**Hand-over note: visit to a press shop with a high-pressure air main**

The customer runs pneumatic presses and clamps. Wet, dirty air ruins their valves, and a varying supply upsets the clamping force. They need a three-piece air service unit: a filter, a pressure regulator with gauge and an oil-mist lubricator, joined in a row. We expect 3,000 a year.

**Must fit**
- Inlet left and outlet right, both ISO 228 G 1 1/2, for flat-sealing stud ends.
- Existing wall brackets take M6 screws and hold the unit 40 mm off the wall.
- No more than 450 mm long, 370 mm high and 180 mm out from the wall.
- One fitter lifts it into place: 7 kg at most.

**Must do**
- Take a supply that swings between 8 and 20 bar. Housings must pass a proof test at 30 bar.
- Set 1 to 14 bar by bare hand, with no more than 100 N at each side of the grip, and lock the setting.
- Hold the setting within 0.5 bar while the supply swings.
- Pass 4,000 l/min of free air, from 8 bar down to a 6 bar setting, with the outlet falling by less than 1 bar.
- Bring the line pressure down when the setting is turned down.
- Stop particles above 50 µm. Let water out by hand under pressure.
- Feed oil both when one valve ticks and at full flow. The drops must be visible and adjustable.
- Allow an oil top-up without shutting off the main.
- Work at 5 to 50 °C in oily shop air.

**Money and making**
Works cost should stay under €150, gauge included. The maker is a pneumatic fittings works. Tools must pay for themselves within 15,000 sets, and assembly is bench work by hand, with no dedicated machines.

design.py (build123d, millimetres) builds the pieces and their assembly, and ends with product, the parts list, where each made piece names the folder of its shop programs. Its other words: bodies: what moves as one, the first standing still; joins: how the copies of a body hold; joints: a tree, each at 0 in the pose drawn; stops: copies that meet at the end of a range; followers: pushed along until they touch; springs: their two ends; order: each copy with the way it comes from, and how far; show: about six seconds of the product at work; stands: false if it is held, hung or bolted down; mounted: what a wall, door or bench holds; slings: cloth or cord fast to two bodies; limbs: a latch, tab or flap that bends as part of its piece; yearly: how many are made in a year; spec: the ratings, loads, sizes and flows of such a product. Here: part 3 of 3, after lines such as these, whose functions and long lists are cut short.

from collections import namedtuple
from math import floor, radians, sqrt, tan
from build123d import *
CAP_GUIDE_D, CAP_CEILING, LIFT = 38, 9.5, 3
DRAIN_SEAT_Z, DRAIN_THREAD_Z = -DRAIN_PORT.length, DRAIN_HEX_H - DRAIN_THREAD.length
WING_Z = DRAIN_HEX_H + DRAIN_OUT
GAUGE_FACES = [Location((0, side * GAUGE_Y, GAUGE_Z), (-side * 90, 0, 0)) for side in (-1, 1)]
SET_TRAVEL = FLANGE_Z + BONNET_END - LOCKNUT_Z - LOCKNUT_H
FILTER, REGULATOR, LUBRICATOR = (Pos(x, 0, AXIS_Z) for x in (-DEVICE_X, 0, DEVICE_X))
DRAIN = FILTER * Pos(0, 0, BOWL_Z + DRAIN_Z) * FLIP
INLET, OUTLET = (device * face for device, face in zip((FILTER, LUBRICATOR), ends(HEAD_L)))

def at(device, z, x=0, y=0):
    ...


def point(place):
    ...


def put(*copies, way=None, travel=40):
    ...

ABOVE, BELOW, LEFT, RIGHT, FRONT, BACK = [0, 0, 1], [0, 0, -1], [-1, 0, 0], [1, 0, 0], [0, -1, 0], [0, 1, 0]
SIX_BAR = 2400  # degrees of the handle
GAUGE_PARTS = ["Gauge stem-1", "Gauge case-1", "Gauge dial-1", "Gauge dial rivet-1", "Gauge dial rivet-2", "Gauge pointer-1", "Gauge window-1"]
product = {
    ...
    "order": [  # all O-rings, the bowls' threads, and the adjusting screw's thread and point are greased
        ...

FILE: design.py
        put("Double nipple-1", way=LEFT), put("Double nipple-2", way=RIGHT), put("@filter", way=LEFT), put("@lubricator", way=RIGHT),
        put(*GAUGE_PARTS, way=FRONT), put("Sealing ring-1", way=BACK), put("Spare plug-1", way=BACK),
    ],
    "show": [{"move": {"handle": SIX_BAR, "diaphragm": LIFT}, "seconds": 2}, {"move": {"pointer": 65, "diaphragm": 2, "flap": 45}, "seconds": 1},
             {"move": {"needle": 720, "oil ball": 1}, "seconds": 1}, {"move": {"drain": 720}, "seconds": 1}, {"move": {"drain": 0}, "seconds": 1}],
    "spec": {
        "size": [395, None, None], "grams": 6180,
        "mates": [["Filter head-1", "G1 1/2 port", point(INLET), LEFT], ["Lubricator head-1", "G1 1/2 port", point(OUTLET), RIGHT],
                  ["Regulator body-1", "G1/4 port", point(REGULATOR * GAUGE_FACES[1]), BACK]],
        "loads": [{"in": copy, "bar": 25} for copy in ("Filter head-1", "Adapter-1", "Filter bowl-1", "Regulator body-1", "Lubricator head-1", "Oil bowl-1", "Sight glass-1")],
        "work": [{"drive": "handle", "by": "hand", "out": "spring plate", "travel": SET_TRAVEL, "newtons": 4300}],
        "flows": [{"of": "air", "bar": 25, "in": point(at(INLET, -5)), "out": point(at(OUTLET, -5)), "open": {"diaphragm": LIFT, "flap": 60}, "shut": {"diaphragm": 0}},
                  {"of": "water", "bar": 25, "in": point(at(DRAIN, DRAIN_SEAT_Z - 8)), "out": point(at(DRAIN, WING_Z)), "open": {"drain": 720}, "shut": {"drain": 0}}],
    },
    "stands": False,
    "mounted": ["Filter head-1", "Lubricator head-1"],  # by M6 screws through the lugs, on brackets that stand 30 or more off the wall
}
